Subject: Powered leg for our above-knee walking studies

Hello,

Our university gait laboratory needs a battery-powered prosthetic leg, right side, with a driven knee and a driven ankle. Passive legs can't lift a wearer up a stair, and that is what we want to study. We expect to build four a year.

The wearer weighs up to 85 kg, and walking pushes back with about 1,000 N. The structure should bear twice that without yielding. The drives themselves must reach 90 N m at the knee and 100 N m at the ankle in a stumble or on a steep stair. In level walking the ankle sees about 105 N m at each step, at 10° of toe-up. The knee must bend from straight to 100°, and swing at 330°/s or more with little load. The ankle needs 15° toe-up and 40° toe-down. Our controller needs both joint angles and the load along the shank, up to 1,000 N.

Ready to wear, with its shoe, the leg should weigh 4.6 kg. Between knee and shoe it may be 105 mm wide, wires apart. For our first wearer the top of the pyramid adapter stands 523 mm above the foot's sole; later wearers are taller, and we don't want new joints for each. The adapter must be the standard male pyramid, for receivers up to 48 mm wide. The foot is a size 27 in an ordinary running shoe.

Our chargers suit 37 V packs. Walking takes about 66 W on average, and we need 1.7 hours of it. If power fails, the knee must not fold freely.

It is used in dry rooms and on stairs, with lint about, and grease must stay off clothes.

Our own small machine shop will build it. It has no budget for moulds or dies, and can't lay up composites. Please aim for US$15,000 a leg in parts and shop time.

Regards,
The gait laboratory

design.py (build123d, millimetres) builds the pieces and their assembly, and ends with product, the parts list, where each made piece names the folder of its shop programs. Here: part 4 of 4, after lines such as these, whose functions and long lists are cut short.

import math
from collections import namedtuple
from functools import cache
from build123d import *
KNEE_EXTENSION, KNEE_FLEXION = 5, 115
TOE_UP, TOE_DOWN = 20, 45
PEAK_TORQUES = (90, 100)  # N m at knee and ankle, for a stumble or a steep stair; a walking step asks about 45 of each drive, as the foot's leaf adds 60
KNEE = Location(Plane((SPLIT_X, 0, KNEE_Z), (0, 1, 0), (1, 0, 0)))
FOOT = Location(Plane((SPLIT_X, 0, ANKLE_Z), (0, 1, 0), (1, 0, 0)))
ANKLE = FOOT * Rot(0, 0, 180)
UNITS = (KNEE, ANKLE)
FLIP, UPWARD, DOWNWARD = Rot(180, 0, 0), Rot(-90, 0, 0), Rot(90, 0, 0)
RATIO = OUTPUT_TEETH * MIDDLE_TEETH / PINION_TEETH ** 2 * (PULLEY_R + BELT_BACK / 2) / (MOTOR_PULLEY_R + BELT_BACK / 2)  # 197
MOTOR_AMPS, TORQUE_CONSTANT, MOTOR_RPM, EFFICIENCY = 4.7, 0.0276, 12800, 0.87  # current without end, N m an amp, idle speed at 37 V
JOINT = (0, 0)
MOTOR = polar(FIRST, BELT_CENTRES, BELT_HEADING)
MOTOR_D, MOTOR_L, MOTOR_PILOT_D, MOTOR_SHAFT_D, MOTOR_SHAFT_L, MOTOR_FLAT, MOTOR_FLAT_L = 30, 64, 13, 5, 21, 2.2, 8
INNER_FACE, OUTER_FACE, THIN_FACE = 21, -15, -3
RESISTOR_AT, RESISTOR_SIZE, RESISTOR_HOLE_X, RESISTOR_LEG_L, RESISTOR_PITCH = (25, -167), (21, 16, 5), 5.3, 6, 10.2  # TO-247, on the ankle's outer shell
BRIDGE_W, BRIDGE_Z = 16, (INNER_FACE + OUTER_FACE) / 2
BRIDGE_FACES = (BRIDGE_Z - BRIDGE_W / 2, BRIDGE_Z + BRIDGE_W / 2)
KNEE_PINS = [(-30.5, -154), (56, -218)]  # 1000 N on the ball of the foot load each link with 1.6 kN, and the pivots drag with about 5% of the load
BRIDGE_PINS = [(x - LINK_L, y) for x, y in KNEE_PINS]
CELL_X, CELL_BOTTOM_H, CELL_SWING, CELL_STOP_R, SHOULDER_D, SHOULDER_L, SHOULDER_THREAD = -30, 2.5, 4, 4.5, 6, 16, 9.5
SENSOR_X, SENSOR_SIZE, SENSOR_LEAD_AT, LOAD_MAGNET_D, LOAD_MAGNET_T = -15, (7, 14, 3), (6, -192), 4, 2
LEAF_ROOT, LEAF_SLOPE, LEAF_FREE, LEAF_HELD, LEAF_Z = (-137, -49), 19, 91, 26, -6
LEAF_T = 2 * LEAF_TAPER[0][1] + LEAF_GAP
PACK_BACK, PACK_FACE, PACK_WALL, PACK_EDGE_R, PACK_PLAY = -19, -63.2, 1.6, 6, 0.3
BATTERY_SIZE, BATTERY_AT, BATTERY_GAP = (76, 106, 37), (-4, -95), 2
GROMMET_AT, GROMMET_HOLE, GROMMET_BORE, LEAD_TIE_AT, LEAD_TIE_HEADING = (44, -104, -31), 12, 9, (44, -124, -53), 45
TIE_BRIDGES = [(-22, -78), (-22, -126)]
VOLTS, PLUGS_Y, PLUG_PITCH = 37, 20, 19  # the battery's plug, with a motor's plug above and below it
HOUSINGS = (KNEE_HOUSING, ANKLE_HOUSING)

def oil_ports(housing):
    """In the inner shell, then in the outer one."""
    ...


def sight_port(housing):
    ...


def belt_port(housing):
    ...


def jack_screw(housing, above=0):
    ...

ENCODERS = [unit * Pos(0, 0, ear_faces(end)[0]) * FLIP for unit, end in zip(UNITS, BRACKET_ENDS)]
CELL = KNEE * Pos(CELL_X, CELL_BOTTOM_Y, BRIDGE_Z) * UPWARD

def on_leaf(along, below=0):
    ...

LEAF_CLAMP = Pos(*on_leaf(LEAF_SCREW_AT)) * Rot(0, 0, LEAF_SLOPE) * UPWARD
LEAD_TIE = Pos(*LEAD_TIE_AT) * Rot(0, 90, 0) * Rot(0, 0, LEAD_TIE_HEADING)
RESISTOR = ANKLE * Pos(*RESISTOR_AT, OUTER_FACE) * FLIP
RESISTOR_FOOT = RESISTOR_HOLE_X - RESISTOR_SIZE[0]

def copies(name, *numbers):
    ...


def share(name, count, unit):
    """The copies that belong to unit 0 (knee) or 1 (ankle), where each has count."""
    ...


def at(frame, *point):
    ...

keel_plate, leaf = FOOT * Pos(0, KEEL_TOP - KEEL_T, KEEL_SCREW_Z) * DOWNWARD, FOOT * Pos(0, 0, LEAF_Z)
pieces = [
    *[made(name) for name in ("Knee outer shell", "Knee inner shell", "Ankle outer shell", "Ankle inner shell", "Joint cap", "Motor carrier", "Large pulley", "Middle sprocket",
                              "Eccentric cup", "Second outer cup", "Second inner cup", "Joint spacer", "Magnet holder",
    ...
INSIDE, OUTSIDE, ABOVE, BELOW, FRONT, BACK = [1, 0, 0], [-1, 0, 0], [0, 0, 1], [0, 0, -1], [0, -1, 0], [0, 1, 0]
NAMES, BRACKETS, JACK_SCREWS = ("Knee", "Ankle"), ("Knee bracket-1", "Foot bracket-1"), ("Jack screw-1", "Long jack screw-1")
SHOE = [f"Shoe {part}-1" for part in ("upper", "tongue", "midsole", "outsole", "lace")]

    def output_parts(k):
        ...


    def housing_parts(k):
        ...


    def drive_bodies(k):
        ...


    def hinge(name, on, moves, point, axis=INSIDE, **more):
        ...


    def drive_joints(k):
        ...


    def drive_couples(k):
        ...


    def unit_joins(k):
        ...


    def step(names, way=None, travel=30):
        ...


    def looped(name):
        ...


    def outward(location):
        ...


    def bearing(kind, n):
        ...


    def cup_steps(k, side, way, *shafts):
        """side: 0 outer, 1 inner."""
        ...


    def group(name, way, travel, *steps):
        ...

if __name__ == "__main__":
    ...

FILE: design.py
    def unit_steps(k):
        name, n, unit, housing = NAMES[k], k + 1, UNITS[k], HOUSINGS[k]
        pads = step(copies(f"{name} stop pad", 1, 2), INSIDE, 50)
        belt_plug, *key_plugs = share("Belt port plug", 4, k)
        return [
            step(f"{name} outer shell-1"), step([*share("Shell dowel", 2, k), f"Idler pin-{n}"], INSIDE),
            *group(f"{name} idler", INSIDE, 30, step(f"Idler-{n}"), step(bearing("Idler", n), OUTSIDE)), step(f"Motor carrier-{n}", INSIDE),
            {"group": f"{name} motor pulley", "steps": [step(f"Motor pulley-{n}"), step(bearing("Pulley", 2 * n - 1), OUTSIDE), step(bearing("Pulley", 2 * n), INSIDE)]},
            *group(f"{name} motor", OUTSIDE, 50, step([f"Motor-{n}", f"Motor rotor-{n}"]), step(f"@{name} motor pulley", INSIDE)),
            step([*share("Motor screw", 2, k), f"Tail screw-{n}"], INSIDE),
            *group(f"{name} outrigger", OUTSIDE, 40, step(f"{name} outrigger-1"), step(bearing("Joint", n), INSIDE, 70), step(share("Outrigger dowel", 2, k), INSIDE), *[pads] * (k == 0),
                   *group(f"{name} shaft", INSIDE, 80, step(BRACKETS[k]), *[pads] * k, step(f"{name} shaft-1", INSIDE, 80),
                          *[step(f"{part}-{n}", OUTSIDE) for part in ("Joint spacer", "Magnet holder", "Encoder magnet")])),
            step(share("Outrigger screw", 4, k), INSIDE),
            *cup_steps(k, 0, OUTSIDE, "second"),
            *group(f"{name} second shaft", INSIDE, 30, step(f"Second shaft-{n}"), step(bearing("Pinion", n), INSIDE), step(f"Middle sprocket-{n}", OUTSIDE), step(bearing("Shaft", n), OUTSIDE)),
            *group(f"{name} first shaft", INSIDE, 30, step(f"First shaft-{n}"), step(bearing("First", 2 * n - 1), OUTSIDE)),
            looped(f"Single chain-{n}"), step(f"{name} baffle-1", INSIDE), step(f"Large pulley-{n}", INSIDE),
            step(bearing("First", 2 * n), INSIDE),  # the shaft stands on an anvil, which comes up through the empty seat of its outer cup
            *cup_steps(k, 0, OUTSIDE, "first"), looped(f"Belt-{n}"),
            *group(f"{name} sprocket", INSIDE, 30, step(f"Output sprocket-{n}"), step(f"Hub seal-{n}", OUTSIDE), step(bearing("Hub", n), INSIDE)),
            looped(f"Double chain-{n}"),
            *group(f"{name} inner shell", INSIDE, 40, step(f"{name} inner shell-1"), step(f"Joint cap-{n}", INSIDE)),
            step(share("Rim screw", 6, k), OUTSIDE), step(f"Motor sleeve-{n}", OUTSIDE, 60),
            *cup_steps(k, 1, INSIDE, "second", "first"), step(JACK_SCREWS[k], outward(unit * jack_screw(housing))), step(key_plugs, INSIDE),
            *[step(plug, outward(unit * port)) for plug, port in zip((*share("Oil port plug", 2, k), f"Sight plug-{n}", belt_plug), (*oil_ports(housing), sight_port(housing), belt_port(housing)))],
            step(f"Encoder-{n}", OUTSIDE), step(share("Encoder screw", 2, k), OUTSIDE)]

    BUSHES = {"Load link-1": share("Link bush", 4, 0), "Fork link-1": share("Long link bush", 2, 0), "Bridge-1": share("Long link bush", 2, 1)}

    def bushed(host):
        half = len(BUSHES[host]) // 2
        return [step(host), step(BUSHES[host][:half], OUTSIDE), step(BUSHES[host][half:], INSIDE)]

    def link_steps(name, link, pin):
        return [*group(name, BACK, 40, *bushed(link)), step(pin, OUTSIDE)]

    def lead(copy, point, out, row=BACK, pitch=1):
        return {"on": copy, "by": "lead", "at": point, "out": out, "row": row, "pitch": pitch}

    def harness(name, unit, socket, run, wires, cover=None, holds=None, **plug):
        """From a unit's own leads to a socket of the main board. wires: net, the socket's pin, size and colour, amps."""
        return {"name": name, "ends": {"unit": unit, "plug": {"board": "Main board-1", "ref": socket, **plug}}, "holds": holds or {},
                "runs": [{"via": ["unit", *run, "plug"], **({"cover": cover} if cover else {})}],
                "wires": [[net, f"unit.{n}", f"plug.{pin}", wire, amps] for n, (net, pin, wire, amps) in enumerate(wires, 1)]}

    def sensor_wires(*signals):
        return [(net, pin, f"AWG28 PTFE {colour}", 0.02) for pin, (net, colour) in enumerate(zip(("+3V3", "GND", *signals), ("green", "blue", "yellow", "brown", "grey")), 1)]

    def motor_harnesses(k, sockets, phase_run, hall_run):
        name, end = NAMES[k], UNITS[k] * Pos(*MOTOR, THIN_FACE - MOTOR_L)
        phases, mark = [f"{name.upper()}_{letter}" for letter in "UVW"], f"labelled {name.lower()}"
        return [harness(f"{name} motor", lead(f"Motor-{k + 1}", at(end, 0, -6, 0), OUTSIDE, pitch=2.6), sockets[0], phase_run,
                        [(net, pin, f"AWG18 silicone {colour}", MOTOR_AMPS) for net, pin, colour in zip(phases, (1, 3, 4), ("red", "black", "white"))], keyed=mark),
                harness(f"{name} Hall sensors", lead(f"Motor-{k + 1}", at(end, 0, 4, 0), OUTSIDE), sockets[1], hall_run,
                        sensor_wires(*[phase + "_HALL" for phase in phases]), "grey sleeve", keyed=mark + " Hall")]

    # 37 V, 1.8 A walking, 24 A for half a second at most: battery, AWG14 pair, J1, 15 A time-lag fuse, main switch; it feeds both bridges, and the switch cuts both drives.
    # Without power the board shorts the knee's motor, which then damps the knee; a sounder warns of a low pack first. The charger plugs into J14, at the board's edge.
    # 12 V, 0.5 A, stepped down on the board: the gate drivers. 3.3 V, 2 A, stepped down from it: processors, Hall sensors, encoders and load sensor.
    # Each motor, 4.7 A without end, 10 A in a walking step and 21 A for a stumble, has its own bridge (J2, J3) and Hall input (J4, J5). Encoders: J6, J7. Load cell: J8.
    # Braking charges the battery; above 42.1 V the board's chopper turns it into the brake resistor (J13, with its own 5 A fuse), 4.2 A in pulses and 3 A on stairs. No wire crosses knee or ankle.
    harnesses = [
        harness("Battery", lead("Battery-1", at(KNEE, BATTERY_AT[0] + BATTERY_SIZE[0] / 2, *GROMMET_AT[1:]), BACK, ABOVE, 3.8), "J1",
                [50, at(KNEE, *GROMMET_AT), [-8, 55, 403], "relief", 248, [-50, 45, 370], [-70, 23, 330], [-78, 2, 274], [-68, -11, 222], [-47, -14, 210]],
                [("VBAT", 1, "AWG14 silicone red", 2 * MOTOR_AMPS), ("GND", 2, "AWG14 silicone black", 2 * MOTOR_AMPS)],
                holds={"relief": {"tie": "Battery cover-1", "at": at(KNEE * LEAD_TIE, 0, 0, 6.8), "along": outward(KNEE * LEAD_TIE * DOWNWARD)}}, fitted_in_place=True),
        *motor_harnesses(0, ("J2", "J4"), [150, [-52, 49, 315], [-36, 22, 298], [-34, 0, 268], [-40, -12, 243]], [161, [-50, 47, 330], [-30, 16, 315], [-14, -2, 290], [-18, -12, 254]]),
        *motor_harnesses(1, ("J3", "J5"), [130, [-54, -53, 271], [-42, -43, 245], [-34, -33, 222], [-38, -22, 201]], [107, [-50, -61, 261], [-32, -60, 238], [-20, -52, 208]]),
        harness("Knee encoder", lead("Encoder-1", at(ENCODERS[0], 0, 15, 3.3), BELOW), "J6",
                [71, [-43, -10, 468], "upper", 49, "lower", 164, [-46, -22, 345], [-32, -21, 312], [-18, -22, 280], [-20, -25, 254]], sensor_wires("ENC_CLK", "ENC_DATA", "KNEE_CS"), "sleeve",
                {name: {"tie": "Battery cover-1", "at": at(KNEE, *bridge, PACK_FACE - 4.8), "along": BELOW} for name, bridge in zip(("upper", "lower"), TIE_BRIDGES)}, keyed="labelled knee encoder"),
        harness("Ankle encoder", lead("Encoder-2", at(ENCODERS[1], 0, 15, 3.3), ABOVE), "J7", [58, [-10, -4, 124], [-22, -11, 136]],
                sensor_wires("ENC_CLK", "ENC_DATA", "ANKLE_CS"), "sleeve", keyed="labelled ankle encoder"),
        harness("Load sensor", lead("Load sensor-1", at(CELL, SENSOR_X - CELL_X, SENSOR_SIZE[1] / 2, SENSOR_SIZE[2] / 2), OUTSIDE), "J8",
                [28, [19, -12, 330.5], [19.5, -1, 327], "bridge", 113, [8, 13, 294], [-12, 21, 262], [-18, 22, 240]], sensor_wires("LOAD"), "twisted",
                {"bridge": {"by": "glue", "on": "Bridge-1", "at": at(KNEE, *SENSOR_LEAD_AT, BRIDGE_FACES[0] - 1), "along": BELOW}}),
        harness("Brake resistor", {**lead("Brake resistor-1", at(RESISTOR, RESISTOR_FOOT - RESISTOR_LEG_L, 0, RESISTOR_SIZE[2] / 2), BACK, ABOVE, RESISTOR_PITCH), "by": "solder"}, "J13",
                [106, [2, 10, 265], [-5, -2, 267], [-6, -22, 263], [-16, -34, 254], [-27, -36, 247]],
                [("BRAKE", 1, "AWG20 silicone black", 3), ("BRAKE_FEED", 2, "AWG20 silicone red", 3)])]

    product = {
        "name": "Powered knee and ankle prosthesis",
        "yearly": 4,
        "pieces": {name: entry for piece in pieces for name, entry in piece.items()},
        "bodies": {
            "thigh": [*output_parts(0), "Pyramid-1", *share("Pyramid screw", 4, 0)],
            "knee unit": [*housing_parts(0), "Load cell top-1", "Load magnet-1", "Battery tray-1", "Battery cover-1", "Battery-1", "Grommet-1",
                          *[c for name in ("Knee stop pad", "Long link pin", "Socket port plug") for c in share(name, 2, 0)],
                          *[c for name in ("Cell top screw", "Tray screw", "Tray insert", "Cover screw", "Battery pad") for c in share(name, 4, 0)]],
            "upper links": ["Load link-1", *BUSHES["Load link-1"]],
            "lower links": ["Fork link-1", "Fork pin-1", *BUSHES["Fork link-1"]],
            "ankle unit": [*housing_parts(1), "Bridge-1", "Bridge clamp-1", "Bridge bolt-1", "Load cell bottom-1", "Load spring-1", "Shoulder screw-1", "Load sensor-1",
                           "Ledge screw-1", "Main board-1", "Switch guard-1", "Brake resistor-1", "Resistor screw-1", "Short link pin-1", *BUSHES["Bridge-1"],
                           *[c for name in ("Cross pin", "Clamp screw") for c in share(name, 2, 0)],
                           *[c for name in ("Board spacer", "Board screw") for c in share(name, 4, 0)]],
            "foot": [*output_parts(1), *share("Ankle stop pad", 2, 0), "Keel-1", "Keel plate-1", "Leaf seat-1", "Leaf clamp-1", "Toe plate-1",
                     *share("Keel screw", 4, 0), *share("Leaf screw", 4, 0), *share("Seat screw", 3, 0), "Foot shell-1", *SHOE],
            "leaf": ["Foot leaf-1"],
            **drive_bodies(0), **drive_bodies(1)},
        "joins": [*unit_joins(0), *unit_joins(1),
                  *[[bush, host, "press"] for host, bushes in BUSHES.items() for bush in bushes],
                  ["Short link pin-1", "Bridge-1", "press"], ["Fork pin-1", "Fork link-1", "press"],
                  *[[pin, host, "press"] for name, host in (("Long link pin", "Knee outer shell-1"), ("Cross pin", "Ankle outer shell-1")) for pin in share(name, 2, 0)],
                  *[[insert, "Battery tray-1", "press"] for insert in share("Tray insert", 4, 0)],  # knurled, and set in hot
                  *[[pad, host, "glue"] for k, host in enumerate(("Battery tray-1", "Battery cover-1")) for pad in share("Battery pad", 2, k)],
                  ["Load magnet-1", "Load cell top-1", "glue"], ["Load sensor-1", "Load cell bottom-1", "glue"], ["Load cell bottom-1", "Bridge-1", "glue"],
                  ["Socket port plug-1", "Knee outer shell-1", "press"], ["Socket port plug-2", "Knee inner shell-1", "press"],
                  ["Switch guard-1", "Main board-1", "glue"], ["Foot shell-1", "Keel-1", "snap"]],
        "joints": [hinge("knee", "thigh", "knee unit", at(KNEE, *JOINT), range=[-KNEE_EXTENSION, KNEE_FLEXION]),
                   hinge("load cell", "knee unit", "upper links", at(KNEE, *KNEE_PINS[0], BRIDGE_Z), OUTSIDE, range=[0, CELL_SWING], holds_by="load"),
                   hinge("bridge pivot", "upper links", "ankle unit", at(KNEE, *BRIDGE_PINS[0], BRIDGE_Z)),
                   hinge("lower links", "knee unit", "lower links", at(KNEE, *KNEE_PINS[1], BRIDGE_Z), OUTSIDE),
                   hinge("ankle", "ankle unit", "foot", at(ANKLE, *JOINT), range=[-TOE_UP, TOE_DOWN]),
                   hinge("foot spring", "foot", "leaf", at(FOOT, *on_leaf(0, LEAF_T / 2), LEAF_Z), OUTSIDE, range=[0, 16], flexes="Foot leaf-1"),  # it bends all along
                   *drive_joints(0), *drive_joints(1)],
        "loops": [{"between": ["lower links", "ankle unit"], "at": at(KNEE, *BRIDGE_PINS[1], BRIDGE_Z), "axis": INSIDE}],
        "couples": [*drive_couples(0), *drive_couples(1)],  # the ratios are 46:10, 66:10 and 91:14, and every wheel but the idler turns the way its output sprocket does
        "stops": [{"joint": "knee", "at": -KNEE_EXTENSION, "between": ["Knee stop pad-1", "Knee bracket-1"]}, {"joint": "knee", "at": KNEE_FLEXION, "between": ["Knee stop pad-2", "Pyramid-1"]},
                  {"joint": "ankle", "at": -TOE_UP, "between": ["Ankle stop pad-1", "Ankle outer shell-1"]}, {"joint": "ankle", "at": TOE_DOWN, "between": ["Ankle stop pad-2", "Ankle outer shell-1"]},
                  {"joint": "load cell", "at": 0, "between": ["Load cell top-1", "Shoulder screw-1"]},
                  {"joint": "load cell", "at": CELL_SWING, "between": ["Load cell top-1", "Load cell bottom-1"]}],
        "followers": [{"joint": "foot spring", "between": ["Foot leaf-1", "Ankle inner shell-1"], "toward": -1}],
        "drives": [{"joint": name.lower(), "by": [f"Motor-{k + 1}", f"Motor rotor-{k + 1}"], "rated": round(MOTOR_AMPS * TORQUE_CONSTANT * RATIO * EFFICIENCY), "peak": PEAK_TORQUES[k],
                    "speed": round(6 * MOTOR_RPM / RATIO), "brake": False} for k, name in enumerate(NAMES)],
        "harnesses": harnesses,
        "order": [
            {"group": "knee unit", "steps": [*unit_steps(0), step("Socket port plug-1", OUTSIDE), step("Socket port plug-2", INSIDE),
                                             step("Pyramid-1", ABOVE, 50), step(share("Pyramid screw", 4, 0), ABOVE, 50)]}, step("@knee unit"),
            *group("bridge", BELOW, 60,
                   *bushed("Bridge-1"), step("Bridge clamp-1", FRONT), step(copies("Clamp screw", 1, 2), FRONT),  # left slack until the cross pins are in
                   step("Load cell bottom-1", ABOVE), step("Load sensor-1", ABOVE), step("Load spring-1", ABOVE),
                   *group("cell top", ABOVE, 40, step("Load cell top-1"), step("Load magnet-1", BELOW)), step("Shoulder screw-1", ABOVE, 40),
                   *link_steps("upper link", "Load link-1", "Short link pin-1"), *link_steps("lower link", "Fork link-1", "Fork pin-1")),
            step(copies("Long link pin", 1, 2), OUTSIDE, 50), step(copies("Cell top screw", 1, 2), OUTSIDE), step(copies("Cell top screw", 3, 4), INSIDE),
            *group("ankle unit", BELOW, 60, *unit_steps(1), step("Ledge screw-1", OUTSIDE)), step(copies("Cross pin", 1, 2), OUTSIDE, 40), step("Bridge bolt-1", OUTSIDE),
            {"group": "spring foot", "steps": [step("Keel-1"), step("Leaf seat-1", ABOVE), step("Toe plate-1", BELOW), step(share("Seat screw", 3, 0), BELOW),
                                               *[step(names, outward(leaf * LEAF_CLAMP)) for names in ("Foot leaf-1", "Leaf clamp-1", share("Leaf screw", 4, 0))]]},
            step("@spring foot", BELOW, 60), step("Keel plate-1", BELOW), step(share("Keel screw", 4, 0), BELOW),
            step(share("Board spacer", 4, 0), OUTSIDE), *group("board", OUTSIDE, 60, step("Main board-1"), step("Switch guard-1", OUTSIDE)), step(share("Board screw", 4, 0), OUTSIDE),
            step("Brake resistor-1", OUTSIDE), step("Resistor screw-1", OUTSIDE),
            {"group": "tray", "steps": [step("Battery tray-1"), step(copies("Tray insert", 1, 2), FRONT), step(copies("Tray insert", 3, 4), BACK), step(copies("Battery pad", 1, 2), OUTSIDE)]},
            step("@tray", OUTSIDE, 60), step(share("Tray screw", 4, 0), OUTSIDE), step("Battery-1", OUTSIDE, 60), step("Grommet-1", OUTSIDE, 60),
            {"group": "cover", "steps": [step("Battery cover-1"), step(copies("Battery pad", 3, 4), INSIDE, 60)]},
            step("@cover", OUTSIDE, 60), step(copies("Cover screw", 1, 2), FRONT), step(copies("Cover screw", 3, 4), BACK),
            step("Foot shell-1", [0, -0.94, -0.34], 300),
            step(SHOE, [0, -0.94, -0.34], 320)],
        "show": [{"move": {"knee": 16, "ankle": -12, "load cell": CELL_SWING}, "seconds": 0.8},  # the wearer's weight rolls the shank over the foot and loads the leaf
                 {"move": {"knee": 42, "ankle": -6, "load cell": 2}, "seconds": 0.5},
                 {"move": {"knee": 70, "ankle": 20, "load cell": 0}, "seconds": 0.5},  # push-off
                 {"move": {"knee": 105, "ankle": 40}, "seconds": 0.7},
                 {"move": {"knee": 85, "ankle": 0}, "seconds": 0.8},  # swing up to a stair, with the leaf slack
                 {"move": {"knee": 68, "ankle": -16, "load cell": CELL_SWING}, "seconds": 0.7},  # the weight comes on
                 {"move": {"knee": 16, "ankle": -12}, "seconds": 1.2},  # the knee lifts the wearer
                 {"move": {"knee": -3, "ankle": 3, "load cell": 1}, "seconds": 0.6},
                 {"move": {"knee": 0, "ankle": 0, "load cell": 0}, "seconds": 0.4}],
        "stands": False,
        "mounted": ["Pyramid-1"],  # in the receiver of the wearer's socket
        "carries": [{"on": ["Foot bracket-1"], "newtons": 1000, "way": ABOVE}],  # the floor's push on a wearer of 85 kg who walks
        "spec": {"grams": 4600, "volts": VOLTS, "watts": 66, "run_hours": 1.7,
                 "loads": [{"joint": name.lower(), "newton_metres": torque} for name, torque in zip(NAMES, PEAK_TORQUES)]},
    }
